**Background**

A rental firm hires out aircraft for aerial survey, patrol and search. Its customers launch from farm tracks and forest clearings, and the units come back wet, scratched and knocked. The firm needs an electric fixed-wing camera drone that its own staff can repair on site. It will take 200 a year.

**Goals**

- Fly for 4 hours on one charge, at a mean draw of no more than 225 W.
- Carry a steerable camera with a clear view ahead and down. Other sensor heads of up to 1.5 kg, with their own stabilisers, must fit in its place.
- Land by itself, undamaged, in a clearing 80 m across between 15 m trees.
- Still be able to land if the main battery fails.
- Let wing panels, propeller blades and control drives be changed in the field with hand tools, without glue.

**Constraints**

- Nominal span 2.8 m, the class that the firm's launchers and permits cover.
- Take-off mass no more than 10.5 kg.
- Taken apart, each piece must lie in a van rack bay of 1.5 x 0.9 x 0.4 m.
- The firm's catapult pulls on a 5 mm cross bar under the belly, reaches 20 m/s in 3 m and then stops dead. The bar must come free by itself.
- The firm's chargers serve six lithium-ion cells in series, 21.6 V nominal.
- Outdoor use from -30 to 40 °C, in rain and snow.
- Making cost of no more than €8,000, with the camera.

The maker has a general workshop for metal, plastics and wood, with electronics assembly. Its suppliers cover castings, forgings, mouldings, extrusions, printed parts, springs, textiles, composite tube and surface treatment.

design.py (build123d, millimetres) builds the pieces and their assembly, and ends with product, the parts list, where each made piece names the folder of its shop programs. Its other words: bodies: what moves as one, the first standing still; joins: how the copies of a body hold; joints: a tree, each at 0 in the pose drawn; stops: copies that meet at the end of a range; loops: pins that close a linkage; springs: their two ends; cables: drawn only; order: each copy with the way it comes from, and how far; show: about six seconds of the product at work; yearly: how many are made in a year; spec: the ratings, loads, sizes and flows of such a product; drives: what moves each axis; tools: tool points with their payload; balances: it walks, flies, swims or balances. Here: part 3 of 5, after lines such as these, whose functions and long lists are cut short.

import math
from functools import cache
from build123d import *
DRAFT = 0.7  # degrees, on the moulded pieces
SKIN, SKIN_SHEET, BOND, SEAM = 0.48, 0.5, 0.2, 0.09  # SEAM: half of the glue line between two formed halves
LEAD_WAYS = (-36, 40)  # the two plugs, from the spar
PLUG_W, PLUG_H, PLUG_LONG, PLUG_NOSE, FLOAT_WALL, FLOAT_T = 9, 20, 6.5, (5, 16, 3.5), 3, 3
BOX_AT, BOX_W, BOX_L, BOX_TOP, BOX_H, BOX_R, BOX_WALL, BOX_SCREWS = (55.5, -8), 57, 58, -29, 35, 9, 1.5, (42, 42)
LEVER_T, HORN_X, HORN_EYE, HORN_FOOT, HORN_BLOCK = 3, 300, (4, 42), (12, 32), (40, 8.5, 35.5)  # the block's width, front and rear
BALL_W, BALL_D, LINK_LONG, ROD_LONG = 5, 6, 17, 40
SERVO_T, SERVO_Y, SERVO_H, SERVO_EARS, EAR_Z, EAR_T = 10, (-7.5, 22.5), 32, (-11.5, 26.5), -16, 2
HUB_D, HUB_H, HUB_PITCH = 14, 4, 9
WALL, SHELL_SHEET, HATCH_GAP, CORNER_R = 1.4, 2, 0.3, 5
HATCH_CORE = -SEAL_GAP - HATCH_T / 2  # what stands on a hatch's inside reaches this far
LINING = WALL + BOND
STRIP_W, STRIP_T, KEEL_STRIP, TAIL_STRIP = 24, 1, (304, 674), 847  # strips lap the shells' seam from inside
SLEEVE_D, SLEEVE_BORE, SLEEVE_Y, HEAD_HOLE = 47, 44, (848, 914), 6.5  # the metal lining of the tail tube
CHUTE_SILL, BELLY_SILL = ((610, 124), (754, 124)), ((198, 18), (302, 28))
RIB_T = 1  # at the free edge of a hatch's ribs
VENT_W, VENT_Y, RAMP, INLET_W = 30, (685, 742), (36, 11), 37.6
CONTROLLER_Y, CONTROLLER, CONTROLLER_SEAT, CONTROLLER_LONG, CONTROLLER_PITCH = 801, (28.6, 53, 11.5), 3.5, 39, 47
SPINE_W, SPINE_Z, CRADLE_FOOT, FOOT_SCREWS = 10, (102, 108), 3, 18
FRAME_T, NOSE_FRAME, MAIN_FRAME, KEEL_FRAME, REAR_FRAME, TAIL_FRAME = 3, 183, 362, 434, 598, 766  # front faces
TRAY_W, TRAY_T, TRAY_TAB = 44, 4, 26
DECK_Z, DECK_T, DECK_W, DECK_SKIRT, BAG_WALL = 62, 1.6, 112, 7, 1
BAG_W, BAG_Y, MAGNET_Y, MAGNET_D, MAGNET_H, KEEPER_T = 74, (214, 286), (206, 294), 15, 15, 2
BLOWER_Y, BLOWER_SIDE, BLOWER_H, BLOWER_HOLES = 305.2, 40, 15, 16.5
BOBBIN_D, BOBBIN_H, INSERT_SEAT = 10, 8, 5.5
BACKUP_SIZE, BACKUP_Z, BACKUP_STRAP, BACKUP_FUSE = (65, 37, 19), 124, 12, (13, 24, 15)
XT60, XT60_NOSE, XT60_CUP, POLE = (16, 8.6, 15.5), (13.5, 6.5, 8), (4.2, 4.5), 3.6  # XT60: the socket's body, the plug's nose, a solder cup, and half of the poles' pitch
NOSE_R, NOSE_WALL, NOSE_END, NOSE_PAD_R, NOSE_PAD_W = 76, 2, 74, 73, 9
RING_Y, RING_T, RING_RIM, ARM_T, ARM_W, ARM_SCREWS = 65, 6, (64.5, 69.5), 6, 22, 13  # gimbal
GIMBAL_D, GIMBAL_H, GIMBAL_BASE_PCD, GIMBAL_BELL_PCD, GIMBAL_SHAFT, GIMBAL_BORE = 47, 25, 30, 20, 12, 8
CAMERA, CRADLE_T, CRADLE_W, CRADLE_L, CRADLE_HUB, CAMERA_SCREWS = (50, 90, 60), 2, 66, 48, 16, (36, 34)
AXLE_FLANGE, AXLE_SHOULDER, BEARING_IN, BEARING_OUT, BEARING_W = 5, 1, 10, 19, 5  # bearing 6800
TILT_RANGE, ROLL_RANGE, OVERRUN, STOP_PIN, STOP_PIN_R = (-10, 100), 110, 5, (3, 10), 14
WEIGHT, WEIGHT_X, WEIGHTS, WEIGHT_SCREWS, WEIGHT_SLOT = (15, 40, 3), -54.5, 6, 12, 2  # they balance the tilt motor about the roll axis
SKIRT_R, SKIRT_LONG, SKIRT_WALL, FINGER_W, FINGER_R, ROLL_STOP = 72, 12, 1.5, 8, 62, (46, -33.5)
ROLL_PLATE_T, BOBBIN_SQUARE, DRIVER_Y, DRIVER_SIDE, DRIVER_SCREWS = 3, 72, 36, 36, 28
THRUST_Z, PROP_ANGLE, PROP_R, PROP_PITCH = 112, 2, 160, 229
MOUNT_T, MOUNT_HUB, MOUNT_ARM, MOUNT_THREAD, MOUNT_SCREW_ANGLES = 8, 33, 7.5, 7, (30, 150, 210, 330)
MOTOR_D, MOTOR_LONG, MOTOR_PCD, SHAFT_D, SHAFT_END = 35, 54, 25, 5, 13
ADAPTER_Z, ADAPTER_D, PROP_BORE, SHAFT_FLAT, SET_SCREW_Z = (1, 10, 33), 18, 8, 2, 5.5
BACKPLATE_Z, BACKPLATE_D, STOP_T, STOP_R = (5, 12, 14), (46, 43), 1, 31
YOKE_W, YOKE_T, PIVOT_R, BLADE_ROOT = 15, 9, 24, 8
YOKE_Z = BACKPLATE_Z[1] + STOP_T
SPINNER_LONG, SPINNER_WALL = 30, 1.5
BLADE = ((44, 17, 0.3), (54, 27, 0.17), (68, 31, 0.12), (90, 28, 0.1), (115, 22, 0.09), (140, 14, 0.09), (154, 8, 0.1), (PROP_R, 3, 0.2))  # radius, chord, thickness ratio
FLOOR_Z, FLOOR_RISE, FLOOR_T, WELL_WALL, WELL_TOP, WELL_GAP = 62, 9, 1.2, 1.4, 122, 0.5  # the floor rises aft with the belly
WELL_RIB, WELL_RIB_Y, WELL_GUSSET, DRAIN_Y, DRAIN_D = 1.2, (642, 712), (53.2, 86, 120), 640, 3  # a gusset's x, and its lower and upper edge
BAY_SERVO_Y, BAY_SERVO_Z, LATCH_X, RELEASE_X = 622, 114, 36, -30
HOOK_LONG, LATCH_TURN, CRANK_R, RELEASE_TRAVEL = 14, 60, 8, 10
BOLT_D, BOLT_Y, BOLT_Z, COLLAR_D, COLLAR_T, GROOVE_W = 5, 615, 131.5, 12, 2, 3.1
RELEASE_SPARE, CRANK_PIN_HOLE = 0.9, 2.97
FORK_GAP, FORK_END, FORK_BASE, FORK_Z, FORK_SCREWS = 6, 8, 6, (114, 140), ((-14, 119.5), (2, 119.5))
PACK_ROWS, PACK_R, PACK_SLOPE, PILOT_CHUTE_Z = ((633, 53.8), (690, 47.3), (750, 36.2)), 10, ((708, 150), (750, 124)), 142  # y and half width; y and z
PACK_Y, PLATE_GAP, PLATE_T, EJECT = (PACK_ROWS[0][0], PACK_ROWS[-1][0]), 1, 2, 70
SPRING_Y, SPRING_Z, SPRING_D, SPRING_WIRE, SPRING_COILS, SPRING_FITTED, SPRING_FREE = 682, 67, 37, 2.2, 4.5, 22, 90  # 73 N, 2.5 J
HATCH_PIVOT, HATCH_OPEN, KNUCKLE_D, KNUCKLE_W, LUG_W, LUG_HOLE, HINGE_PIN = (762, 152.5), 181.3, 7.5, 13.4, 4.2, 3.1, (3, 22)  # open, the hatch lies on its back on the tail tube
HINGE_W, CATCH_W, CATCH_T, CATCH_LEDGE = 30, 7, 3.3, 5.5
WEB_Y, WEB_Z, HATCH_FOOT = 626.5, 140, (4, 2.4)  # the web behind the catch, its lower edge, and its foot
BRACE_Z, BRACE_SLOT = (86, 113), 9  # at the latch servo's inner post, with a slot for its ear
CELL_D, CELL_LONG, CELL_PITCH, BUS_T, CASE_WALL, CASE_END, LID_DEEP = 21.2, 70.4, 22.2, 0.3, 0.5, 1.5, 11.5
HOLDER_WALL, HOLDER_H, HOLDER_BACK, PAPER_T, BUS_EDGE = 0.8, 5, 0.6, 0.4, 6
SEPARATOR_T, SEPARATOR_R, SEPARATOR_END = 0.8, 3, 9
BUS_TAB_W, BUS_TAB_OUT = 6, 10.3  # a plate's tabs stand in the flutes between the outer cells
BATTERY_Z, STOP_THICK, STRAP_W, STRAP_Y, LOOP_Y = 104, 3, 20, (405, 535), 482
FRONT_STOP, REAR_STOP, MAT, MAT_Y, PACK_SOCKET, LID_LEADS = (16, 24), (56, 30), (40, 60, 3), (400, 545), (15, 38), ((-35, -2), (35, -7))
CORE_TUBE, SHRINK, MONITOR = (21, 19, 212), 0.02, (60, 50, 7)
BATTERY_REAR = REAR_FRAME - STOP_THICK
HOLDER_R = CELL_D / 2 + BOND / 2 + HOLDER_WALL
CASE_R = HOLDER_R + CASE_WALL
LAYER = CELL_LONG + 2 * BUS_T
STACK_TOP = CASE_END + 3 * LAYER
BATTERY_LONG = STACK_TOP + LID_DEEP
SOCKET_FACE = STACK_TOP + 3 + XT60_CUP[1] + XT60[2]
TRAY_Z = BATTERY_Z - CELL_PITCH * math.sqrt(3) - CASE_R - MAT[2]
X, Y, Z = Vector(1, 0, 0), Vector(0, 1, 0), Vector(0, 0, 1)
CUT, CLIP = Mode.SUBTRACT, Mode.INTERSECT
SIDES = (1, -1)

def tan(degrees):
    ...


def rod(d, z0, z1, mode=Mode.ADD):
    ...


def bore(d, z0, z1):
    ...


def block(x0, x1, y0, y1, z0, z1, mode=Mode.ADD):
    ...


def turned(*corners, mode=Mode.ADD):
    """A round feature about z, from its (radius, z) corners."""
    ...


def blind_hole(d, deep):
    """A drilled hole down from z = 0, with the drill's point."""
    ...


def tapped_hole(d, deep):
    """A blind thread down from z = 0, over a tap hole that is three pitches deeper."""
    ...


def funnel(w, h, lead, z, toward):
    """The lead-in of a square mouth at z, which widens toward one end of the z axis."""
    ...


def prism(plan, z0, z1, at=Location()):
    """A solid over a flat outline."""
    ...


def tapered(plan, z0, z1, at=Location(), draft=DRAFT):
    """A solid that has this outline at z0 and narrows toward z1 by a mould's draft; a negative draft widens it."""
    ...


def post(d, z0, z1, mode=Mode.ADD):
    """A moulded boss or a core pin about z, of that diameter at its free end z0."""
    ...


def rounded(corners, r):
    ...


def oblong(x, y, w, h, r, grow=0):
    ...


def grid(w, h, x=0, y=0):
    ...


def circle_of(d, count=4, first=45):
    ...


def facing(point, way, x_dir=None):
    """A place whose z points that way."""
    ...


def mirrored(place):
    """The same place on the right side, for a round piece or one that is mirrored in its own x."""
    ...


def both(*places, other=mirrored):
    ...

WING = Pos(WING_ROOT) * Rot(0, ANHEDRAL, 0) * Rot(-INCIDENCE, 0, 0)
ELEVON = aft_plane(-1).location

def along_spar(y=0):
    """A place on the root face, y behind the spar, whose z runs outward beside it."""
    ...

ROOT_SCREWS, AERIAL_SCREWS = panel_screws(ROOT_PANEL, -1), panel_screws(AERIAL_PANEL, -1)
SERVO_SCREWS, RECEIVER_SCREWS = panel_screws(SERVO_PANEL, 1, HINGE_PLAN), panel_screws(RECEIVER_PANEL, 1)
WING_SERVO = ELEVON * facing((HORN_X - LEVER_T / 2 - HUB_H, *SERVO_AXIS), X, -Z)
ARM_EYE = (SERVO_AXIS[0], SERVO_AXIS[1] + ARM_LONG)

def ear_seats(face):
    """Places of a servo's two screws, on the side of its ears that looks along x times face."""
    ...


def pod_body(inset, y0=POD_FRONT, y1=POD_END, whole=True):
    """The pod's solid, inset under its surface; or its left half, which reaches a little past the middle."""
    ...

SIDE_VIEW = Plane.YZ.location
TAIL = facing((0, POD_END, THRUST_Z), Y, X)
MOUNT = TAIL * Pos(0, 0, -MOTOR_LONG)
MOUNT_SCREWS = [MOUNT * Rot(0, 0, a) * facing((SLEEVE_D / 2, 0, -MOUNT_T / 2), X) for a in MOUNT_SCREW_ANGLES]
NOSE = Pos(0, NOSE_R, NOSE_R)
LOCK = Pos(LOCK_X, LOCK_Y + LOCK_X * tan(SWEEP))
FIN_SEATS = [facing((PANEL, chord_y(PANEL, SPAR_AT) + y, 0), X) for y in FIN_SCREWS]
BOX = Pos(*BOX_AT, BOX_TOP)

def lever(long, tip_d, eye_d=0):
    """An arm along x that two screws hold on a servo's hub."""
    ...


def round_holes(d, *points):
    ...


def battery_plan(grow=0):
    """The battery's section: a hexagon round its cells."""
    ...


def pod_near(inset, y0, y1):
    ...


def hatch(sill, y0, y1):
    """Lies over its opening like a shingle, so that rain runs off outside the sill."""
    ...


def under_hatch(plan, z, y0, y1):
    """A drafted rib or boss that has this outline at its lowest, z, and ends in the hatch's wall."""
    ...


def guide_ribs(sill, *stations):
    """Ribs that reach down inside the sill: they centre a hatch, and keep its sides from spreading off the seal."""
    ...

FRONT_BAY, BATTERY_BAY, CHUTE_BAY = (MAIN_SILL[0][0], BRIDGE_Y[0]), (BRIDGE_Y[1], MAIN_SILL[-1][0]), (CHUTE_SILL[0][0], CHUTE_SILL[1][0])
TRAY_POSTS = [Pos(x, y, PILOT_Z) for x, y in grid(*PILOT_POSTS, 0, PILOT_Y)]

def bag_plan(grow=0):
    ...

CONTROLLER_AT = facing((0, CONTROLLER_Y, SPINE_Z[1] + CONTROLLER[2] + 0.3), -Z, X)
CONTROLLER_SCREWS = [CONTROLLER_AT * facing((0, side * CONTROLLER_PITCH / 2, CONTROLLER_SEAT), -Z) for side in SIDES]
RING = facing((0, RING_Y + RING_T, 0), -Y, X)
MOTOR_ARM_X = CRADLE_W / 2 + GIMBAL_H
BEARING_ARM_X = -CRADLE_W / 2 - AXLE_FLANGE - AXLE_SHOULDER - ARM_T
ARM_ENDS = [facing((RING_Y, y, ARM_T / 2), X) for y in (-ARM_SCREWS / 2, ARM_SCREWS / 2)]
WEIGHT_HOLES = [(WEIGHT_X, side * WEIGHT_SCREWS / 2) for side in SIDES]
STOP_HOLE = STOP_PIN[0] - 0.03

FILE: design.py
def yoke_arm(hub_d):
    """Its x runs aft to the ring, its z across the nose."""
    with BuildPart() as arm:
        with BuildSketch() as plan:
            Circle(hub_d / 2)
            Rectangle(RING_Y, ARM_W, align=(Align.MIN, Align.CENTER))
            fillet([v for v in plan.vertices() if 0 < v.X < hub_d / 2], 8)
        extrude(amount=ARM_T)
        with Locations(*ARM_ENDS):
            tapped_hole(3, 8)
    return arm.part


def make_motor_arm():
    with BuildPart() as arm:
        add(yoke_arm(GIMBAL_BASE_PCD + 8))
        bore(20, 0, ARM_T)
        with Locations(*circle_of(GIMBAL_BASE_PCD)):
            bore(3.4, 0, ARM_T)
        with Locations((36, 0)):
            bore(14, 0, ARM_T)
    return arm.part


def tilt_slot():
    """The axle's stop pin runs in it, and meets its ends a little past the range."""
    first, last = TILT_RANGE[0] - OVERRUN, TILT_RANGE[1] + OVERRUN
    with BuildSketch() as slot:
        SlotArc(Edge.make_circle(STOP_PIN_R, start_angle=180 + first, end_angle=180 + last), STOP_PIN[0] + 0.6)
    return slot.sketch.face()


def make_bearing_arm():
    with BuildPart() as arm:
        add(yoke_arm(2 * STOP_PIN_R + 9))
        add(prism(tilt_slot(), 0, ARM_T), mode=CUT)
        bore(BEARING_OUT - 2, 0, ARM_T)
        bore(BEARING_OUT + 0.02, ARM_T - BEARING_W, ARM_T)
        with Locations(*((DRIVER_Y + side * DRIVER_SCREWS / 2, 0) for side in SIDES)):
            bore(2.5, 0, ARM_T)
        with Locations((DRIVER_Y, 0)):
            bore(14, 0, ARM_T)
    return arm.part


def make_tilt_axle():
    r, top = BEARING_IN / 2 - 0.005, AXLE_FLANGE + AXLE_SHOULDER
    flange, spigot = STOP_PIN_R + 3.5, GIMBAL_SHAFT / 2
    with BuildPart() as axle:
        turned((3, -CRADLE_T), (spigot - 0.4, -CRADLE_T), (spigot, 0.4 - CRADLE_T), (spigot, 0), (flange, 0), (flange, AXLE_FLANGE), (spigot, AXLE_FLANGE), (spigot, top), (r, top), (r, top + BEARING_W - 0.5), (r - 0.5, top + BEARING_W), (3, top + BEARING_W))
        with Locations(*circle_of(GIMBAL_BELL_PCD)):
            bore(3, 0, AXLE_FLANGE)
        with Locations((-STOP_PIN_R, 0)):
            bore(STOP_HOLE, 0, AXLE_FLANGE)
    return axle.part


CRADLE_Z = -CAMERA[2] / 2 - CRADLE_T


def make_camera_cradle():
    half = CRADLE_W / 2
    with BuildPart() as cradle:
        with BuildSketch(Plane.XZ) as section:
            with Locations((0, CRADLE_Z + 40)):
                RectangleRounded(CRADLE_W, 80, 2 * CRADLE_T)
                RectangleRounded(CRADLE_W - 2 * CRADLE_T, 80 - 2 * CRADLE_T, CRADLE_T, mode=CUT)
        extrude(amount=CRADLE_L / 2, both=True)
        add(prism(cradle_cheek(CRADLE_Z - 1), -half, half, SIDE_VIEW), mode=CLIP)
        with Locations(SIDE_VIEW):
            bore(GIMBAL_SHAFT + 0.3, -half, half)
            with Locations(*circle_of(GIMBAL_BELL_PCD)):
                bore(3.4, -half, half)
        for x, y in grid(*CAMERA_SCREWS):
            add(prism(camera_slot(x, y), CRADLE_Z, CRADLE_Z + CRADLE_T), mode=CUT)
    return cradle.part


def camera_slot(x, y):
    """The camera is shifted in these until it balances about the tilt axis."""
    return oblong(x, y, 2.9, 7.9, 1.44)


def cradle_cheek(bottom):
    """The cradle seen from the side."""
    with BuildSketch() as cheek:
        Polygon((-CRADLE_L / 2, bottom), (CRADLE_L / 2, bottom), (CRADLE_L / 2, CRADLE_Z + 12), (CRADLE_HUB - 3, CRADLE_HUB), (3 - CRADLE_HUB, CRADLE_HUB), (-CRADLE_L / 2, CRADLE_Z + 12), align=None)
        fillet(cheek.vertices().group_by(Axis.Y)[-1], 10)
    return cheek.sketch.face()


def make_roll_plate():
    with BuildPart() as plate:
        with BuildSketch() as plan:
            Circle(GIMBAL_BASE_PCD / 2 + 6)
            for angle in (45, -45):
                SlotCenterToCenter(BOBBIN_SQUARE * math.sqrt(2), 13, rotation=angle)
            fillet([v for v in plan.vertices() if Vector(v).length < 30], 4)
            with Locations(*((side * ROLL_STOP[0], ROLL_STOP[1]) for side in SIDES)):
                SlotCenterToCenter(20, 7)  # the skirt's finger meets these 4 degrees past the range
            round_holes(20, (0, 0))
            round_holes(3.4, *circle_of(GIMBAL_BASE_PCD), *grid(BOBBIN_SQUARE, BOBBIN_SQUARE))
        extrude(amount=ROLL_PLATE_T / 2, both=True)
    return plate.part


# ======== Drive pieces

MOUNT_R = SLEEVE_BORE / 2 - 0.1
PIVOT_Z = YOKE_Z + YOKE_T / 2


def make_motor_mount():
    """The motor stands on its rear face, with its leads at that end and its bell aft; air and leads pass between the four arms."""
    with BuildPart() as mount:
        with BuildSketch() as plan:
            Circle(MOUNT_HUB / 2)
            for angle in MOUNT_SCREW_ANGLES[:2]:
                Rectangle(2 * MOUNT_R + 2, MOUNT_ARM, rotation=angle)
            Circle(MOUNT_R, mode=CLIP)
            fillet([v for v in plan.vertices() if Vector(v).length < MOUNT_HUB / 2 + 0.1 and abs(v.Y) > 1], 3.2)
            round_holes(8, (0, 0))
            round_holes(3.4, *circle_of(MOTOR_PCD))
            round_holes(7, *circle_of(MOTOR_PCD - 3, 2, 90))  # to the motor's own vents
            round_holes(3, *circle_of(FOOT_SCREWS, 2, 0))
        extrude(amount=-MOUNT_T)
        with Locations(*(MOUNT.inverse() * s for s in MOUNT_SCREWS)):
            tapped_hole(3, MOUNT_THREAD)
    return mount.part


def make_propeller_adapter():
    """Its set screw bears on the flat of the motor's shaft."""
    front, shoulder, end = ADAPTER_Z
    r, collar = PROP_BORE / 2, ADAPTER_D / 2
    with BuildPart() as adapter:
        turned((0, front), (collar - 0.4, front), (collar, front + 0.4), (collar, shoulder), (r, shoulder), (r, end - 0.8), (r - 0.8, end), (0, end))
        with Locations(facing((0, 0, front), -Z)):
            blind_hole(SHAFT_D + 0.02, SHAFT_END - front + 1)
        with Locations((0, 0, end)):
            tapped_hole(3, 7)
        with Locations(facing((0, 0, SET_SCREW_Z), X)):
            bore(4, 0, collar)
    return adapter.part


def make_backplate():
    """Seats on the adapter's shoulder; its slot keys the yoke."""
    front, floor, rear = BACKPLATE_Z
    wide, narrow = (d / 2 for d in BACKPLATE_D)
    seat, r = ADAPTER_Z[1], PROP_BORE / 2 + 0.05
    with BuildPart() as plate:
        turned((wide - 3, front), (wide, front), (narrow, rear), (r, rear), (r, seat), (wide - 3.5, seat))
        block(-wide, wide, -YOKE_W / 2 - 0.05, YOKE_W / 2 + 0.05, floor, rear, CUT)
    return plate.part


def make_stop_plate():
    """The open blades bear on its ends."""
    with BuildPart() as plate:
        with BuildSketch():
            RectangleRounded(2 * STOP_R, YOKE_W - 0.3, 2)
            round_holes(PROP_BORE + 0.2, (0, 0))
        extrude(amount=STOP_T)
    return plate.part


def make_propeller_yoke():
    r = YOKE_T / 2
    with BuildPart() as yoke:
        with BuildSketch(Plane.XZ):
            SlotCenterToCenter(2 * PIVOT_R, YOKE_T)
            round_holes(3.1, (PIVOT_R, 0), (-PIVOT_R, 0))
        extrude(amount=YOKE_W / 2, both=True)
        bore(PROP_BORE + 0.1, -r, r)
        for side in SIDES:
            block(side * (PIVOT_R - r), side * (PIVOT_R + r), -BLADE_ROOT / 2 - 0.05, BLADE_ROOT / 2 + 0.05, -r, r, CUT)
    return yoke.part


def make_spinner():
    base, r, seat = BACKPLATE_Z[2], BACKPLATE_D[1] / 2, ADAPTER_Z[2]
    with BuildPart() as spinner:
        for inset, mode in ((0, Mode.ADD), (SPINNER_WALL, CUT)):
            with BuildSketch(Plane.XZ):
                with Locations((0, base)):
                    Ellipse(r - inset, SPINNER_LONG - inset)
                    Rectangle(r, SPINNER_LONG, align=Align.MIN, mode=CLIP)
            revolve(axis=Axis.Z, mode=mode)
        rod(10, seat, base + SPINNER_LONG - SPINNER_WALL)
        bore(3.4, seat, seat + 3)
        bore(6.4, seat + 3, base + SPINNER_LONG)
        block(-r, r, -YOKE_W / 2 - 0.4, YOKE_W / 2 + 0.4, base, YOKE_Z + YOKE_T + 0.4, CUT)
        for side in SIDES:
            block(side * 14, side * r, -BLADE_ROOT / 2 - 1.5, BLADE_ROOT / 2 + 1.5, base, base + 16, CUT)
    return spinner.part


def make_blade():
    """Carbon folding blade: its origin is its pivot, x runs to its tip, and it leads with -y."""
    r = YOKE_T / 2 - 0.02

    def section(radius, width, thick, angle):
        place = facing((radius - PIVOT_R, 0, 0), X, Y) * Rot(0, 0, angle)
        return place * Wire([Edge.make_ellipse(width / 2, thick / 2)])

    sections = [section(STOP_R + 1, BLADE_ROOT - 0.3, BLADE_ROOT - 0.5, 45), section(STOP_R + 6, BLADE_ROOT + 0.5, BLADE_ROOT - 1.5, 42)]
    sections += [section(radius, width, ratio * width, math.degrees(math.atan(PROP_PITCH / (2 * math.pi * radius)))) for radius, width, ratio in BLADE]
    with BuildPart() as blade:
        add(Solid.make_loft(sections))
        with Locations(Plane.XZ):
            rod(2 * r, -BLADE_ROOT / 2, BLADE_ROOT / 2)
        block(0, STOP_R + 2 - PIVOT_R, -BLADE_ROOT / 2, BLADE_ROOT / 2, -r, r)
        with Locations(Plane.XZ):
            bore(3.05, -BLADE_ROOT, BLADE_ROOT)
    return blade.part


# ======== Recovery pieces

LATCH_SERVO = facing((LATCH_X, BAY_SERVO_Y, BAY_SERVO_Z), Z, Y)
RELEASE_SERVO = facing((RELEASE_X, BAY_SERVO_Y, BAY_SERVO_Z), Z, -Y)
BAY_EARS = [LATCH_SERVO * s for s in ear_seats(-1)] + [RELEASE_SERVO * s for s in ear_seats(1)]
CRANK_ANGLE = math.degrees(math.asin(RELEASE_TRAVEL / 2 / CRANK_R))
HOOK = Pos(LATCH_X, BAY_SERVO_Y, BAY_SERVO_Z + HUB_H + LEVER_T / 2) * Rot(0, 0, 180)
CRANK = Pos(RELEASE_X, BAY_SERVO_Y, BAY_SERVO_Z + HUB_H + LEVER_T / 2) * Rot(0, 0, CRANK_ANGLE - 90)
GROOVE_X = RELEASE_X + RELEASE_TRAVEL / 2
FORK_FROM = GROOVE_X + GROOVE_W / 2 + COLLAR_T
BOLT_TIP = RELEASE_TRAVEL - FORK_GAP / 2 - RELEASE_SPARE - GROOVE_X
BOLT = facing((GROOVE_X, BOLT_Y, BOLT_Z), X)
FORK = Pos(0, REAR_FRAME + FRAME_T, BOLT_Z)
FLOOR = Pos(0, PACK_Y[0], FLOOR_Z) * Rot(FLOOR_RISE, 0, 0)
HAT_Z = SPRING_Z + SPRING_FITTED
HATCH_HINGE = facing((0, *HATCH_PIVOT), X, Y)


def pack_plan(grow=0, front_r=PACK_R):
    half = [(x + grow, y + grow * end) for (y, x), end in zip(PACK_ROWS, (-1, 0, 1))]
    plan = rounded([*half, *((-x, y) for x, y in half[::-1])], 0)
    plan = plan.fillet_2d(front_r + grow, plan.vertices().group_by(Axis.Y)[0])
    return plan.fillet_2d(PACK_R + grow, [v for v in plan.vertices() if v.Y >= PACK_ROWS[1][0] - 0.01])


def over_floor(z0, z1):
    """A slab that slopes with the bay's floor."""
    return prism(oblong(0, 60, 160, 200, 0), z0, z1, FLOOR)

def pack_room(inset=WALL + 2.5):
    return pod_body(inset, PACK_Y[0] - 5, PACK_Y[1] + 5)


def well_tub(inset=0):
    """Its lower corners follow the shells, to which they are bonded."""
    tub = tapered(pack_plan(WELL_GAP + WELL_WALL - inset, 1), FLOOR_Z - 4, WELL_TOP + inset, draft=-DRAFT)
    return tub.intersect(pod_near(LINING + inset, *PACK_Y)).solid().cut(over_floor(-50, inset - WELL_WALL)).solid()


@cache
def well_room():
    """The tub's inside, with the spring's seat and the drain."""
    with BuildPart() as room:
        add(well_tub(WELL_WALL))
        with Locations((0, SPRING_Y)):
            post(SPRING_D + 2, SPRING_Z, HAT_Z)
        with Locations((0, DRAIN_Y)):
            post(DRAIN_D, 44, FLOOR_Z + 4)
    return room.part


def make_parachute_well():
    """Floor and guide walls of the parachute's bay, with the spring's seat, the two servos' posts and the release bolt's stop. A brace takes the latch's pull to the rear frame."""
    (gusset_x, low, high), wall = WELL_GUSSET, PACK_Y[0] - WELL_GAP
    stop = GROOVE_X - GROOVE_W / 2 - COLLAR_T - RELEASE_TRAVEL + (BOLT_Z - COLLAR_D / 2 - WELL_TOP) * tan(DRAFT)
    face = wall - WELL_WALL - (WELL_TOP - FLOOR_Z + 4) * tan(DRAFT)
    with BuildPart() as feet:
        for side in SIDES:
            add(tapered(oblong(side * (INLET_W / 2 + 0.2 + WELL_RIB / 2), sum(WELL_RIB_Y) / 2, WELL_RIB, WELL_RIB_Y[1] - WELL_RIB_Y[0], 0), 50, 80, draft=-DRAFT))  # they carry the spring's seat down to the belly
        add(pod_near(LINING, *PACK_Y), mode=CLIP)
    with BuildPart() as spout:
        with Locations((0, DRAIN_Y)):
            post(DRAIN_D + 3.4, 44, FLOOR_Z + 4)
        add(pod_near(LINING + STRIP_T + BOND, DRAIN_Y, DRAIN_Y), mode=CLIP)
    with BuildPart() as brace:
        ear, front = BAY_EARS[1].position, REAR_FRAME + FRAME_T
        add(tapered(oblong(ear.X, sum(BRACE_Z) / 2, WELL_RIB, BRACE_Z[1] - BRACE_Z[0], 0), -front, -wall - 0.5, Plane.XZ.location, -DRAFT))
        add(tapered(oblong(ear.X, ear.Z, BRACE_SLOT, BRACE_SLOT, 0), -ear.Y - EAR_T, 1 - front, Plane.XZ.location, -DRAFT), mode=CUT)
    with BuildPart() as well:
        add([well_tub(), feet.part, spout.part, brace.part])
        with Locations((0, SPRING_Y)):
            post(SPRING_D + 2 + 2 * WELL_WALL, SPRING_Z - 1.8, SPRING_Z + 10)
        for side in SIDES:
            add(tapered(oblong(side * gusset_x, (low + high) / 2, WELL_RIB, high - low, 0), -REAR_FRAME - FRAME_T, -wall - 0.5, Plane.XZ.location, -DRAFT))
        with Locations(*BAY_EARS):
            post(6.6, -EAR_T, BAY_SERVO_Y - wall - 1)
            bore(3.5, -EAR_T, BAY_SERVO_Y - face - 1)
        add(well_room(), mode=CUT)
        corners = [(stop, BOLT_Y - 4), (stop, face + WELL_WALL), (stop - 11, face + WELL_WALL), (stop - 11, face), (stop - 2.4, face), (stop - 2.4, BOLT_Y - 4)]
        add(tapered(rounded(corners, 0), WELL_TOP, BOLT_Z + 3))
    return well.part


def make_ejector_plate():
    """The spring lies in its hat."""
    with BuildPart() as plate:
        with Locations((0, SPRING_Y)):
            rod(SPRING_D + 2 + 2 * FLOOR_T, 40, HAT_Z + PLATE_T)
        add(over_floor(-50, PLATE_GAP + PLATE_T / 2), mode=CUT)
        add(over_floor(PLATE_GAP, PLATE_GAP + PLATE_T).intersect(prism(pack_plan(), 40, 130)).solid().intersect(pack_room(LINING + WELL_WALL + 0.4)).solid())
        with Locations((0, SPRING_Y)):
            bore(SPRING_D + 2, 40, HAT_Z)
            rod(SPRING_D - 2 * SPRING_WIRE - 0.6, HAT_Z - 5, HAT_Z)
            bore(SPRING_D - 2 * SPRING_WIRE - 3, HAT_Z - 5, HAT_Z)
    return plate.part


@cache
def pack_body():
    """Its back slopes down aft, so that it lifts the hatch far from the hinge."""
    (y0, z0), (y1, z1) = PACK_SLOPE
    with BuildPart() as pack:
        add(prism(pack_plan(-0.5), 40, 170))
        add(pack_room(), mode=CLIP)
        add(over_floor(-50, PLATE_GAP + PLATE_T), mode=CUT)
        add(prism(rounded([(2 * y0 - y1, 2 * z0 - z1), (2 * y1 - y0, 2 * z1 - z0), (2 * y1 - y0, 2 * z0 - z1)], 0), -70, 70, SIDE_VIEW), mode=CUT)
        with Locations((0, SPRING_Y)):
            bore(SPRING_D + 2.2 + 2 * FLOOR_T, 40, HAT_Z + PLATE_T)
    return pack.part


def make_parachute():
    """The canopy as packed in its bag."""
    with BuildPart() as pack:
        add(pack_body())
        block(-70, 70, PACK_Y[0], PACK_Y[1], PILOT_CHUTE_Z, 170, CUT)
    return pack.part


def make_pilot_chute():
    """Folded flat on the bag: it meets the air first, draws the lines taut and strips the bag off the canopy."""
    with BuildPart() as pilot:
        add(pack_body())
        block(-70, 70, PACK_Y[0], PACK_Y[1], 40, PILOT_CHUTE_Z, CUT)
    return pilot.part


def make_ejector_spring():
    with BuildPart() as spring:
        rod(SPRING_D, 0, SPRING_FITTED)
        bore(SPRING_D - 2 * SPRING_WIRE, 0, SPRING_FITTED)
    return spring.part


CATCH = Pos(LATCH_X - HOOK_LONG - 4, BAY_SERVO_Y, BAY_SERVO_Z + HUB_H - 0.05)  # the corner between its shank and its ledge


def catch_throat():
    """The room over the catch's ledge, in which the hook lies."""
    return tapered(oblong(5, 40, 10, 80, 0), -CATCH_W / 2 - 0.5, 40, CATCH * Plane.XZ.location, -DRAFT)


def lug_room(side):
    """A hinge lug between its two drafted faces."""
    return tapered(oblong(side * (KNUCKLE_W / 2 + 0.2 + LUG_W / 2), HATCH_PIVOT[0] - 8, LUG_W + 0.2, 26, 0), HATCH_PIVOT[1] - 8, HATCH_PIVOT[1] + 8)


@cache
def parachute_hatch():
    """Thrown open, it lies on its back on the tail tube, below its hinge: the bridles pass over the round knuckle and cannot lever on it.

    The latch holds it beside the spring's line, so its web stands with a foot on the well's left gusset, and the spring cannot twist it off the hook.
    """
    (x, y, ledge), (front, rear), (gusset_x, _, gusset_top) = CATCH.position, PACK_Y, WELL_GUSSET
    y0, y1, y2 = y - CATCH_W / 2, y + CATCH_W / 2, WEB_Y + RIB_T
    with BuildPart() as lug:
        with Locations(HATCH_HINGE):
            rod(KNUCKLE_D, -20, 20)
            block(-18, 0, -3.2, 2, -20, 20)
        add(pod_near(HATCH_CORE, *CHUTE_BAY), mode=CUT)
    with BuildPart() as catch:
        add(under_hatch(rounded([(x - CATCH_T, y0), (x + CATCH_LEDGE, y0), (x + CATCH_LEDGE, y1), (x, y1), (x, y2), (x - CATCH_T, y2)], 0), ledge - CATCH_T, y, y))
        add(catch_throat(), mode=CUT)
        add(under_hatch(oblong(x - CATCH_T - 2, y, 6, RIB_T, 0), ledge - CATCH_T, y, y))
        add(prism(rounded([(y - CATCH_W / 2 - 1, ledge - 2.2), (y - 0.5, ledge), (y - CATCH_W / 2 - 1, ledge + 1)], 0), x, x + 7, SIDE_VIEW), mode=CUT)  # the hook's lead-in
    with BuildPart() as lid:
        add(hatch(CHUTE_SILL, *CHUTE_BAY))
        add(catch.part)
        arch = prism(oblong(0, y, 160, 20, 0), WELL_TOP, WEB_Z) & pod_near(4, y, y)
        add(under_hatch(oblong(0, WEB_Y, 130, RIB_T, 0), CHUTE_SILL[0][1] + 6, y, y).cut(arch))  # the web carries the latch's pull to both sides
        guide_ribs(CHUTE_SILL, WEB_Y)
        add(under_hatch(oblong(gusset_x, WEB_Y, *HATCH_FOOT, 0), gusset_top + (y2 - REAR_FRAME - FRAME_T) * tan(DRAFT), y, y))
        for side in SIDES:
            add(under_hatch(oblong(side * (KNUCKLE_W + LUG_W) / 2, (front + rear) / 2, RIB_T, rear - front + 4, 0), PILOT_CHUTE_Z, *PACK_Y).cut(pack_room()))  # backs up the lug, and holds the pack down
            add(lug.part & lug_room(side))
    return lid.part


def make_parachute_hatch():
    with BuildPart() as lid:
        add(parachute_hatch())
        with Locations(HATCH_HINGE):
            bore(LUG_HOLE, -20, 20)
    return lid.part


def make_hatch_hinge():
    """Bonded on the pod's back, over the tail frame."""
    r, wide, y = KNUCKLE_D / 2, HINGE_W / 2, HATCH_PIVOT[0]
    with BuildPart() as hinge:
        with Locations(HATCH_HINGE):
            block(-1, 34, -16, 0, -wide, wide)
        add(pod_body(-BOND - 1.4, y - 20, y + 40), mode=CLIP)
        with Locations(HATCH_HINGE):
            add(prism(rounded([(-1, -10), (18, -10), (r, 0), (-1, 0)], 0), -KNUCKLE_W / 2, KNUCKLE_W / 2))
            rod(KNUCKLE_D, -KNUCKLE_W / 2, KNUCKLE_W / 2)
        add(pod_body(-BOND, y - 20, y + 40), mode=CUT)
        with Locations(HATCH_HINGE):
            bore(HINGE_PIN[0] + 0.05, -20, 20)
    return hinge.part


def make_latch_hook():
    return lever(HOOK_LONG, 6)


def make_release_crank():
    return lever(CRANK_R, 8, CRANK_PIN_HOLE)


def make_release_bolt():
    """The crank's pin rides between its collars; a baked PTFE coat lets it draw under the canopy's pull."""
    r, collar, half = BOLT_D / 2 - 0.05, COLLAR_D / 2, GROOVE_W / 2
    with BuildPart() as bolt:
        turned((0, -half - COLLAR_T), (collar, -half - COLLAR_T), (collar, -half), (r, -half), (r, half), (collar, half), (collar, half + COLLAR_T), (r, half + COLLAR_T), (r, BOLT_TIP - 0.8), (r - 0.8, BOLT_TIP), (0, BOLT_TIP))
    return bolt.part


def make_release_fork():
    """Takes the parachute's pull, from the bolt into the rear frame."""
    low, high, out = FORK_Z[0] - BOLT_Z, FORK_Z[1] - BOLT_Z, BOLT_Y - FORK.position.Y
    with BuildPart() as fork:
        with BuildSketch(Plane.YZ.offset(FORK_FROM)) as side:
            Polygon((0, low), (FORK_BASE, low), (FORK_BASE, -5.5), (out + 5.5, -5.5), (out + 5.5, 5.5), (0, high), align=None)
            fillet([v for v in side.vertices() if v.X > FORK_BASE + 1 or abs(v.Y + 5.5) < 0.01], 5.2)
            round_holes(BOLT_D, (out, 0))
        extrude(amount=FORK_END - FORK_FROM)
        block(-FORK_GAP / 2, FORK_GAP / 2, FORK_BASE, 30, low, high, CUT)
        with Locations(*(facing((x, 0, z - BOLT_Z), Y) for x, z in FORK_SCREWS)):
            bore(4, 0, FORK_BASE + 3)
    return fork.part


def make_bridle_ring():
    """A grooved ring for the bridle's eye."""
    r, half = BOLT_D / 2 + 0.1, FORK_GAP / 2 - 0.2
    with BuildPart() as ring:
        turned((r, -half), (7, -half), (7, half), (r, half))
        Torus(6.8, 1.9, mode=CUT)
    return ring.part


# ======== Battery pieces

BATTERY = facing((0, BATTERY_REAR, BATTERY_Z), -Y, X)
ROW = CELL_PITCH * math.sqrt(3) / 2
CELLS = [((k - (4 - abs(row)) / 2) * CELL_PITCH, row * ROW) for row in range(-2, 3) for k in range(5 - abs(row)) if (row, k) != (0, 2)]
FIRST_HALF = [c for c in CELLS if c[1] > 1 or (abs(c[1]) < 1 and c[0] < 0)]
INTERSTICES = [(x, y + side * 2 * ROW / 3) for x, y in (*CELLS, (0, 0)) for side in SIDES if math.hypot(x, y + side * 2 * ROW / 3) < 2 * ROW]
SEPARATOR_H = CELL_LONG - 2 * (HOLDER_BACK + HOLDER_H)
LAYER_Z = [CASE_END + k * LAYER for k in range(3)]
BUS_CORNERS = [(k * CELL_PITCH, row * ROW) for k, row in ((-2, 0), (-1, 0), (-0.5, 1), (1.5, 1), (1, 2), (-1, 2))]
FLUTES = [Rot(0, 0, angle) * Pos(2 * ROW, side * CELL_PITCH / 2) for angle, side in ((30, 1), (90, -1), (90, 1), (150, -1), (150, 1))]  # x points outward


def make_battery_sleeve():
    """As shrunk over the cells, the foot and the lid's spigot."""
    with BuildPart() as sleeve:
        add(prism(battery_plan(), 0, BATTERY_LONG - CASE_END))
        add(prism(battery_plan(-CASE_WALL), 0, BATTERY_LONG), mode=CUT)
    return sleeve.part


def make_battery_foot():
    with BuildPart() as foot:
        with BuildSketch():
            add(battery_plan(SHRINK - CASE_WALL))
            round_holes(CORE_TUBE[0] + 0.1, (0, 0))
        extrude(amount=CASE_END)
    return foot.part


def make_battery_tube():
    """Takes the middle cell's place, and holds the monitor's thermistor."""
    with BuildPart() as tube:
        rod(CORE_TUBE[0], 0, CORE_TUBE[2])
        bore(CORE_TUBE[1], 0, CORE_TUBE[2])
    return tube.part


def make_battery_lid():
    """Its posts stand on the cells: the two stout ones lie behind the front stops, and take the pack's forward shock past the protection board.

    The socket stands on a step in its snout, whose floor parts the solder cups from the cells.
    """
    inner, w, long, step = BATTERY_LONG - CASE_END, XT60[0] / 2 + 0.1, XT60[1] / 2 + 0.1, SOCKET_FACE - XT60[2]
    with BuildPart() as lid:
        add(prism(battery_plan(), inner, BATTERY_LONG))
        chamfer(lid.edges().group_by(Axis.Z)[-1], 0.8)
        add(prism(battery_plan(SHRINK - CASE_WALL), inner - 5, inner))
        add(prism(battery_plan(-CASE_WALL - 1.2), inner - 5, inner), mode=CUT)
        for d, at in ((12, circle_of(4 * CELL_PITCH, 2, 0)), (7, circle_of(4 * ROW, 2, 90))):
            with Locations(*at):
                rod(d, STACK_TOP + PAPER_T, inner)
        with Locations(PACK_SOCKET):
            block(-w - 1.5, w + 1.5, -long - 1.5, long + 1.5, STACK_TOP + PAPER_T + 0.4, SOCKET_FACE - 3)
            block(-w, w, -long, long, step, SOCKET_FACE, CUT)
            block(1.5 - w, w - 1.5, -long - 2, long - 1, STACK_TOP + 2, step, CUT)  # open toward the protection board
    return lid.part


def make_cell_holder():
    """One at each end of a layer holds its cells a millimetre apart."""
    with BuildSketch() as plan:
        with Locations(*CELLS):
            Circle(HOLDER_R)
        add(rounded(circle_of(4 * CELL_PITCH, 6, 0), 0))
        fillet([v for v in plan.vertices() if sum(math.dist((v.X, v.Y), c) < HOLDER_R + 0.01 for c in CELLS) == 2], 0.8)
    with BuildPart() as holder:
        add(tapered(plan.sketch.face(), 0, HOLDER_H))
        with Locations(*CELLS, (0, 0)):
            post(CELL_D + 0.1, 0, HOLDER_H, CUT)
        with Locations(*INTERSTICES):
            bore(2.4, 0, HOLDER_H)
    return holder.part


def make_cell_separator():
    """Fish paper, folded to wind between the cells: two in each layer part the halves of the pack, which are up to 21 V apart. Card stands for it"""
    leg, out = CELL_PITCH / math.sqrt(3), X.rotate(Axis.Z, 60)
    with BuildPart() as separator:
        with BuildSketch(Plane.XZ):
            with BuildLine():
                FilletPolyline(-leg / 2 * X - SEPARATOR_END * out, -leg / 2 * X, leg / 2 * X, leg / 2 * X + leg * out, radius=SEPARATOR_R + SEPARATOR_T / 2)
            trace(line_width=SEPARATOR_T)
        extrude(amount=SEPARATOR_H / 2, both=True)
    return separator.part


def paper(corners, d, holes, tabs=()):
    with BuildPart() as sheet:
        with BuildSketch():
            add(rounded(corners, 0))
            offset(amount=BUS_EDGE + 1)
            round_holes(d, *holes)
            for tab in tabs:
                round_holes(BUS_TAB_W - 1, tab * Pos(BUS_EDGE + 1.5, 0))  # for the electrode
        extrude(amount=PAPER_T / 2, both=True)
    return sheet.part


def make_terminal_insulator():
    """Between a plate and the shoulders of the nine cans whose plus it joins."""
    return paper(BUS_CORNERS, 10.6, FIRST_HALF, FLUTES)


def make_top_insulator():
    """Between the two end plates and the protection board."""
    return paper(circle_of(4 * CELL_PITCH, 6, 0), 6, LID_LEADS)


def bus(corners, hole=0, tabs=()):
    with BuildPart() as plate:
        with BuildSketch():
            add(rounded(corners, 0))
            offset(amount=BUS_EDGE)
            for tab in tabs:
                add(tab * oblong(BUS_TAB_OUT / 2, 0, BUS_TAB_OUT, BUS_TAB_W, 2))
            if hole:
                round_holes(hole, (0, 0))
        extrude(amount=BUS_T / 2, both=True)
    return plate.part


def make_bus_plate():
    """Joins nine cells side by side. Where two layers meet, their plates' five tabs lie on each other in the open flutes, and tongs with 3 mm tips spot-weld them from both sides."""
    return bus(BUS_CORNERS, tabs=FLUTES)


def make_bridge_plate():
    """Joins the two halves of the pack at its rear."""
    return bus(circle_of(4 * CELL_PITCH, 6, 0), CELL_D + 1)


def make_rear_stop():
    """The pack stands against it at launch, 0.8 clear of the fork's screw heads."""
    with BuildPart() as stop:
        with BuildSketch():
            RectangleRounded(*REAR_STOP, 3)
            SlotOverall(26, 8, mode=CUT)  # over the rear frame's key holes
        extrude(amount=STOP_THICK / 2, both=True)
    return stop.part


def plain_pad(w, long, thick):
    with BuildPart() as pad:
        with BuildSketch():
            RectangleRounded(w, long, 3)
        extrude(amount=thick / 2, both=True)
    return pad.part


def make_front_stop():
    """Two of them meet the lid over its stout posts when the canopy opens, 0.8 before the wing box's screw heads would."""
    return plain_pad(*FRONT_STOP, STOP_THICK)


def make_battery_mat():
    """Two of them keep the cells off the tray and the screw's guard."""
    return plain_pad(*MAT)


def make_lifting_loop():
    """Webbing wound twice round the pack's middle, the second turn slack on top: the hand lifts the battery by it."""
    def loop(grow):
        with BuildSketch() as plan:
            add(battery_plan())
            with Locations((0, 2)):
                Circle(2 * CELL_PITCH + CASE_R - 0.5)
            Rectangle(200, 200, align=(Align.CENTER, Align.MIN), mode=CLIP)
            add(battery_plan())
            make_hull()
            offset(amount=grow)
        return plan.sketch.face()

    with BuildPart() as handle:
        add(prism(loop(1), -STRAP_W / 2, STRAP_W / 2))
        add(prism(loop(0.02), -STRAP_W, STRAP_W), mode=CUT)
        add(prism(battery_plan(0.9), -STRAP_W / 2, STRAP_W / 2))
        add(prism(battery_plan(0.02), -STRAP_W, STRAP_W), mode=CUT)
    return handle.part


def make_backup_strap():
    """Round the backup battery and through the nose frame."""
    _, high, thick = BACKUP_SIZE
    with BuildPart() as strap:
        with BuildSketch():
            RectangleRounded(thick + FRAME_T + 2, high + 2, 1.2)
            Rectangle(thick + FRAME_T + 0.04, high + 0.04, mode=CUT)
        extrude(amount=BACKUP_STRAP / 2, both=True)
    return strap.part


def make_battery_strap():
    def loop(grow):
        with BuildSketch() as plan:
            add(battery_plan())
            with Locations((0, TRAY_Z - BATTERY_Z - TRAY_T / 2)):
                Rectangle(TRAY_W, TRAY_T)
            make_hull()
            offset(amount=grow)
        return plan.sketch.face()

    with BuildPart() as strap:
        add(prism(loop(1), -STRAP_W / 2, STRAP_W / 2))
        add(prism(loop(0.02), -STRAP_W, STRAP_W), mode=CUT)
    return strap.part


# ======== Bought units, modelled to their outsides


def tube(d, inside, long):
    with BuildPart() as part:
        rod(d, 0, long)
        bore(inside, 0, long)
    return part.part


def module(w, long, high, r=2, sockets=(), holes=(), hole_d=2.9):
    """A cased unit that stands on z = 0; sockets: (x, y, w, long) of the plug mouths in its top."""
    with BuildPart() as part:
        with BuildSketch():
            RectangleRounded(w, long, r)
        extrude(amount=high)
        for x, y, a, b in sockets:
            block(x - a / 2, x + a / 2, y - b / 2, y + b / 2, high - min(4, high / 2), high, CUT)
        if holes:
            with Locations(*holes):
                bore(hole_d, 0, high)
    return part.part


def make_servo_case():
    with BuildPart() as case:
        block(-SERVO_T / 2, SERVO_T / 2, *SERVO_Y, -SERVO_H, 0)
        fillet(case.edges().filter_by(Axis.Z), 1.5)
        block(-EAR_T / 2, EAR_T / 2, SERVO_EARS[0] - 3, SERVO_EARS[1] + 3, EAR_Z - 4, EAR_Z + 4)
        with Locations(*ear_seats(1)):
            bore(2.8, 0, -EAR_T)
        bore(5.05, 0, -6)
    return case.part


def make_servo_output():
    with BuildPart() as output:
        rod(5, -6, 0.3)
        rod(HUB_D, 0.3, HUB_H)
        with Locations((0, HUB_PITCH / 2), (0, -HUB_PITCH / 2)):
            bore(2, 0, HUB_H)
    return output.part


def make_wing_plug():
    w, long, deep = PLUG_NOSE
    with BuildPart() as plug:
        add(module(PLUG_W, PLUG_H, PLUG_LONG, 1))
        block(-w / 2, w / 2, -long / 2, long / 2, -deep, 0)
        chamfer(plug.edges().group_by(Axis.Z)[0], 0.6)
    return plug.part


def make_wing_socket():
    w, long, _ = PLUG_NOSE
    with BuildPart() as socket:
        add(module(PLUG_W, PLUG_H, PLUG_LONG, 1))
        block(-w / 2 - 0.1, w / 2 + 0.1, -long / 2 - 0.1, long / 2 + 0.1, PLUG_LONG - 4, PLUG_LONG, CUT)
        add(funnel(w + 0.2, long + 0.2, 1, PLUG_LONG, 1), mode=CUT)
    return socket.part


def make_xt60_socket():
    """z = 0 is its face."""
    (w, long, deep), (a, b, mouth), (cup_d, cup_long) = XT60, XT60_NOSE, XT60_CUP
    with BuildPart() as socket:
        add(prism(oblong(0, 0, w, long, 1.5), -deep, 0))
        block(-a / 2 - 0.05, a / 2 + 0.05, -b / 2 - 0.05, b / 2 + 0.05, -mouth, 0, CUT)
        with Locations((POLE, 0), (-POLE, 0)):
            rod(cup_d, -deep - cup_long, -deep)
    return socket.part


def make_xt60_plug():
    a, b, nose = XT60_NOSE
    with BuildPart() as plug:
        add(module(*XT60[:2], 10, 1.5))
        add(prism(oblong(0, 0, a, b, 1.5), -nose, 0))
    return plug.part


def make_link_ball():
    with BuildPart() as ball:
        Sphere(BALL_D / 2)
        rod(BALL_D, -BALL_W / 2 + 0.3, BALL_W / 2 - 0.3, CLIP)
        rod(4, -BALL_W / 2, BALL_W / 2)
        bore(2.5, -BALL_W, BALL_W)
    return ball.part


def make_link_eye():
    with BuildPart() as eye:
        rod(8.5, -1.7, 1.7)
        with Locations(facing((0, 0, 0), X)):
            turned((0, 3.3), (1.6, 3.3), (2.2, 8), (2.2, LINK_LONG), (0, LINK_LONG))
            bore(2.5, 7, LINK_LONG)
        Sphere(BALL_D / 2 + 0.03, mode=CUT)
    return eye.part


def make_gimbal_stator():
    with BuildPart() as stator:
        turned((GIMBAL_SHAFT / 2 + 0.03, 0), (GIMBAL_D / 2, 0), (GIMBAL_D / 2, 7), (20, 7), (20, 19.5), (GIMBAL_SHAFT / 2 + 0.03, 19.5))
        with Locations(*circle_of(GIMBAL_BASE_PCD)):
            bore(3, 0, 6)
    return stator.part


def make_gimbal_rotor():
    inner, shaft, r = GIMBAL_BORE / 2, GIMBAL_SHAFT / 2, GIMBAL_D / 2
    with BuildPart() as rotor:
        turned((inner, 0.5), (shaft, 0.5), (shaft, 19.55), (20.4, 19.55), (20.4, 7.5), (r, 7.5), (r, GIMBAL_H - 1.5), (r - 1.5, GIMBAL_H), (shaft, GIMBAL_H), (shaft, GIMBAL_H + 2), (inner, GIMBAL_H + 2))
        with Locations(*circle_of(GIMBAL_BELL_PCD)):
            bore(3, GIMBAL_H - 5, GIMBAL_H)
    return rotor.part


def make_camera():
    w, long, high = CAMERA
    with BuildPart() as camera:
        block(-w / 2, w / 2, 14 - long / 2, long / 2, -high / 2, high / 2)
        fillet(camera.edges().filter_by(Axis.Y), 3)
        with Locations(facing((0, 0, 0), -Y)):
            rod(46, 0, long / 2)
            bore(39, long / 2 - 2, long / 2)
        with Locations(*grid(*CAMERA_SCREWS)):
            bore(2.5, -high / 2, 5 - high / 2)
    return camera.part


def make_motor_stator():
    """Its mounting face is z = 0."""
    r, bush = MOTOR_D / 2, SHAFT_D / 2 + 0.03
    with BuildPart() as stator:
        turned((bush, 0), (r - 1.5, 0), (r, 1.5), (r, 10), (14, 10), (14, MOTOR_LONG - 5), (bush, MOTOR_LONG - 5))
        block(-5.5, 5.5, r - 2, r + 4.2, 2, 5)  # the leads' outlet
        rod(MOTOR_D + 8.2, 0, MOTOR_LONG, CLIP)
        with Locations(*circle_of(MOTOR_PCD)):
            bore(3, 0, 6)
    return stator.part


def make_motor_rotor():
    r, shaft, end = MOTOR_D / 2, SHAFT_D / 2, MOTOR_LONG + SHAFT_END
    with BuildPart() as rotor:
        turned((0, 0), (shaft, 0), (shaft, MOTOR_LONG - 4.95), (14.3, MOTOR_LONG - 4.95), (14.3, 10.5), (r, 10.5), (r, MOTOR_LONG - 3), (r - 3, MOTOR_LONG), (shaft, MOTOR_LONG), (shaft, end - 0.4), (shaft - 0.4, end), (0, end))
        block(SHAFT_FLAT, shaft, -shaft, shaft, MOTOR_LONG + 2, end, CUT)
    return rotor.part


def make_motor_controller():
    """z = 0 is the face of its finned heat sink."""
    w, long, high = CONTROLLER
    with BuildPart() as unit:
        add(prism(oblong(0, 0, w, long, 2), 0, CONTROLLER_SEAT))
        add(prism(oblong(0, 0, w, CONTROLLER_LONG, 2), CONTROLLER_SEAT, high))
        with Locations(*(CONTROLLER_AT.inverse() * s for s in CONTROLLER_SCREWS)):
            bore(2.9, 0, 2)
            bore(5.4, 1.5, 5)
        with GridLocations(3.5, 0, 7, 1):
            block(-0.9, 0.9, -long, long, -1, CONTROLLER_SEAT - 1.5, CUT)
    return unit.part


def make_blower():
    with BuildPart() as blower:
        add(module(BLOWER_SIDE, BLOWER_SIDE, BLOWER_H, 3, holes=[(side * BLOWER_HOLES,) * 2 for side in SIDES]))
        bore(26, 2, BLOWER_H)
        block(-12, 12, -BLOWER_SIDE / 2, 0, 2, BLOWER_H - 2, CUT)
        rod(14, 2, BLOWER_H - 3)
    return blower.part


def make_airbag():
    """As folded in its well; its neck, with a non-return flap, is bonded round the blower's outlet.

    It unrolls aft to a mattress from y 190 to 790, whose middle lies under the balance point. Four pairs of rings on its back run aft along the two guide cords,
    which hold it to the belly as far as the rear frame; the front pair is knotted fast, so the ground's drag goes into the frames and not the neck.
    Four vents of 70 have sprung flaps that open at 9.5 kPa, above the blower's 1 kPa, and let the landing's 130 to 195 J out with the air.
    """
    with BuildPart() as bag:
        add(prism(bag_plan(-BAG_WALL - 0.8), 0, DECK_Z - DECK_T))
        add(pod_body(WALL + 0.2, BAG_Y[0] - 10, BAG_Y[1] + 10), mode=CLIP)
    return bag.part


def make_bobbin():
    with BuildPart() as bobbin:
        turned((0, 0), (BOBBIN_D / 2, 0), (BOBBIN_D / 2, 1.5), (BOBBIN_D / 2 - 1, BOBBIN_H / 2), (BOBBIN_D / 2, BOBBIN_H - 1.5), (BOBBIN_D / 2, BOBBIN_H), (0, BOBBIN_H))
        rod(3, -7, 0)
        bore(3, BOBBIN_H - 5, BOBBIN_H)
    return bobbin.part


def make_cell():
    with BuildPart() as cell:
        turned((0, 0), (CELL_D / 2, 0), (CELL_D / 2, CELL_LONG - 0.5), (5, CELL_LONG - 0.5), (5, CELL_LONG), (0, CELL_LONG))
    return cell.part


# ======== Standard parts


def screw(d, long, head):
    """ISO 4762 ("cap"), ISO 7380 ("button") or ISO 10642 ("flush"); z = 0 is the face that bears, or a flush head's top."""
    r = d / 2
    tip = [(0, -long), (0.76 * r, -long), (r, 0.12 * d - long)]
    cap = {2: 1.9, 2.5: 2.25, 3: 2.75, 4: 3.5}.get(d)
    heads = {"cap": lambda: [(r, 0), (cap, 0), (cap, 0.9 * d), (0.92 * cap, d), (0, d)],
             "button": lambda: [(r, 0), (0.94 * d, 0), (0.94 * d, 0.08 * d), (0.85 * d, 0.22 * d), (0.38 * d, 0.55 * d), (0, 0.55 * d)],
             "flush": lambda: [(r, -0.62 * d), (1.12 * d, 0), (0, 0)]}
    outline = tip + heads[head]()
    with BuildPart() as part:
        turned(*outline)
        with BuildSketch(Plane.XY.offset(outline[-1][1])):
            RegularPolygon(0.33 * d, 6)
        extrude(amount=-0.4 * d, mode=CUT)
    return part.part


def nut(d, flats, high, collar=0):
    with BuildPart() as part:
        with BuildSketch():
            RegularPolygon(flats / 2, 6, major_radius=False)
        extrude(amount=high)
        if collar:
            rod(flats - 0.4, high, high + collar)
        bore(d, 0, high + collar)
    return part.part


def insert(d, long):
    """Brass heat-set insert, from z = 0 down."""
    with BuildPart() as part:
        rod(d + 1, -long, 0)
        bore(d, -long, 0)
    return part.part


def pin(d, long):
    with BuildPart() as part:
        rod(d, 0, long)
        chamfer(part.edges().filter_by(GeomType.CIRCLE), 0.1 * d if d < 5 else 0.3)
    return part.part


def set_screw(d, long):
    with BuildPart() as part:
        turned((0, 0), (d / 2, 0), (d / 2, 0.2 * d - long), (0.3 * d, -long), (0, -long))
        with BuildSketch():
            RegularPolygon(d / 4, 6, major_radius=False)
        extrude(amount=-0.6 * d, mode=CUT)
    return part.part


def threaded_rod(d, long):
    with BuildPart() as part:
        rod(d, -long, 0)
    return part.part


# ======== Where the copies stand; of each pair the left comes first

OVER = Rot(180, 0, 0)
RIGHT_WING = mirrored(WING)


def lifted(places, z):
    return [p * Pos(0, 0, z) for p in places]


def within(frame, places):
    return [frame * p for p in places]


def at_points(frame, points, z=0, turn=Location()):
    return [frame * Pos(x, y, z) * turn for x, y in points]


HINGE = WING * ELEVON
ARM = WING * WING_SERVO * Rot(0, 0, 180) * Pos(0, 0, HUB_H + LEVER_T / 2)
LEVERS = [*both(ARM), HOOK, CRANK]
SERVOS = [*both(WING * WING_SERVO), LATCH_SERVO, RELEASE_SERVO]
EAR_SCREWS = both(*within(WING * WING_SERVO, ear_seats(-1))) + BAY_EARS
HUB_SCREWS = [p for lever_place in LEVERS for p in at_points(lever_place, ((0, HUB_PITCH / 2), (0, -HUB_PITCH / 2)), LEVER_T / 2)]
LINK_WAY = Vector(0, HORN_EYE[0] - ARM_EYE[0], HORN_EYE[1] - ARM_EYE[1])
LINKS = [HINGE * facing((HORN_X + (LEVER_T + BALL_W) / 2, *eye), X, side * LINK_WAY) for eye, side in ((ARM_EYE, 1), (HORN_EYE, -1))]
PUSHROD = LINKS[0] * facing(((LINK_WAY.length + ROD_LONG) / 2, 0, 0), X)
COVER_SEATS = both(*within(WING, SERVO_SCREWS)) + both(*within(WING, ROOT_SCREWS)) + [mirrored(WING * s) for s in AERIAL_SCREWS] + within(WING, RECEIVER_SCREWS)
BOX_SEATS = [mirrored(p) for p in at_points(WING * BOX, grid(*BOX_SCREWS), 0, OVER)]
FIN_PLACES = both(*within(WING, FIN_SEATS))
PLUGS = both(*(WING * along_spar(y) for y in LEAD_WAYS))
LOCKS = both(WING * LOCK)

ROLL_MOTOR = NOSE * RING * Pos(0, 0, -GIMBAL_H)

TILT_MOTOR = NOSE * facing((MOTOR_ARM_X, 0, 0), -X, Y)
AXLE = NOSE * facing((-CRADLE_W / 2, 0, 0), -X, Y)
DRIVER = NOSE * facing((BEARING_ARM_X, DRIVER_Y, 0), -X, Y)
NOSE_BOBBINS = at_points(facing((0, NOSE_FRAME, NOSE_R), -Y, X), grid(BOBBIN_SQUARE, BOBBIN_SQUARE))
BOBBINS = NOSE_BOBBINS + TRAY_POSTS
BOBBIN_SCREWS = lifted(NOSE_BOBBINS, BOBBIN_H + ROLL_PLATE_T) + lifted(TRAY_POSTS, BOBBIN_H + 2)
CRADLE_SCREWS = at_points(TILT_MOTOR, circle_of(GIMBAL_BELL_PCD), GIMBAL_H + CRADLE_T) + at_points(AXLE, circle_of(GIMBAL_BELL_PCD), -CRADLE_T, OVER)
YOKE_SCREWS = at_points(TILT_MOTOR, circle_of(GIMBAL_BASE_PCD), -ARM_T, OVER) + at_points(NOSE * RING, circle_of(GIMBAL_BELL_PCD), RING_T)
ROLL_SCREWS = at_points(ROLL_MOTOR, circle_of(GIMBAL_BASE_PCD), -ROLL_PLATE_T, OVER)
CAMERA_PLACES = at_points(NOSE, grid(*CAMERA_SCREWS), CRADLE_Z, OVER)
DRIVER_PLACES = at_points(DRIVER, ((-DRIVER_SCREWS / 2, 0), (DRIVER_SCREWS / 2, 0)), 6)
WEIGHT_PLACES = at_points(NOSE * RING, WEIGHT_HOLES, -WEIGHTS * WEIGHT[2], OVER)

PROPELLER = TAIL * Rot(0, 0, PROP_ANGLE)
BLADES = [PROPELLER * Rot(0, 0, a) * Pos(PIVOT_R, 0, PIVOT_Z) for a in (0, 180)]
PIVOTS = [b * facing((0, YOKE_W / 2, 0), Y) for b in BLADES]
PIVOT_NUTS = [b * facing((0, -YOKE_W / 2, 0), -Y) for b in BLADES]
SET_SCREW = PROPELLER * facing((SHAFT_FLAT + 6, 0, SET_SCREW_Z), X)
MOTOR_SCREWS = at_points(MOUNT, circle_of(MOTOR_PCD), -MOUNT_T, OVER)
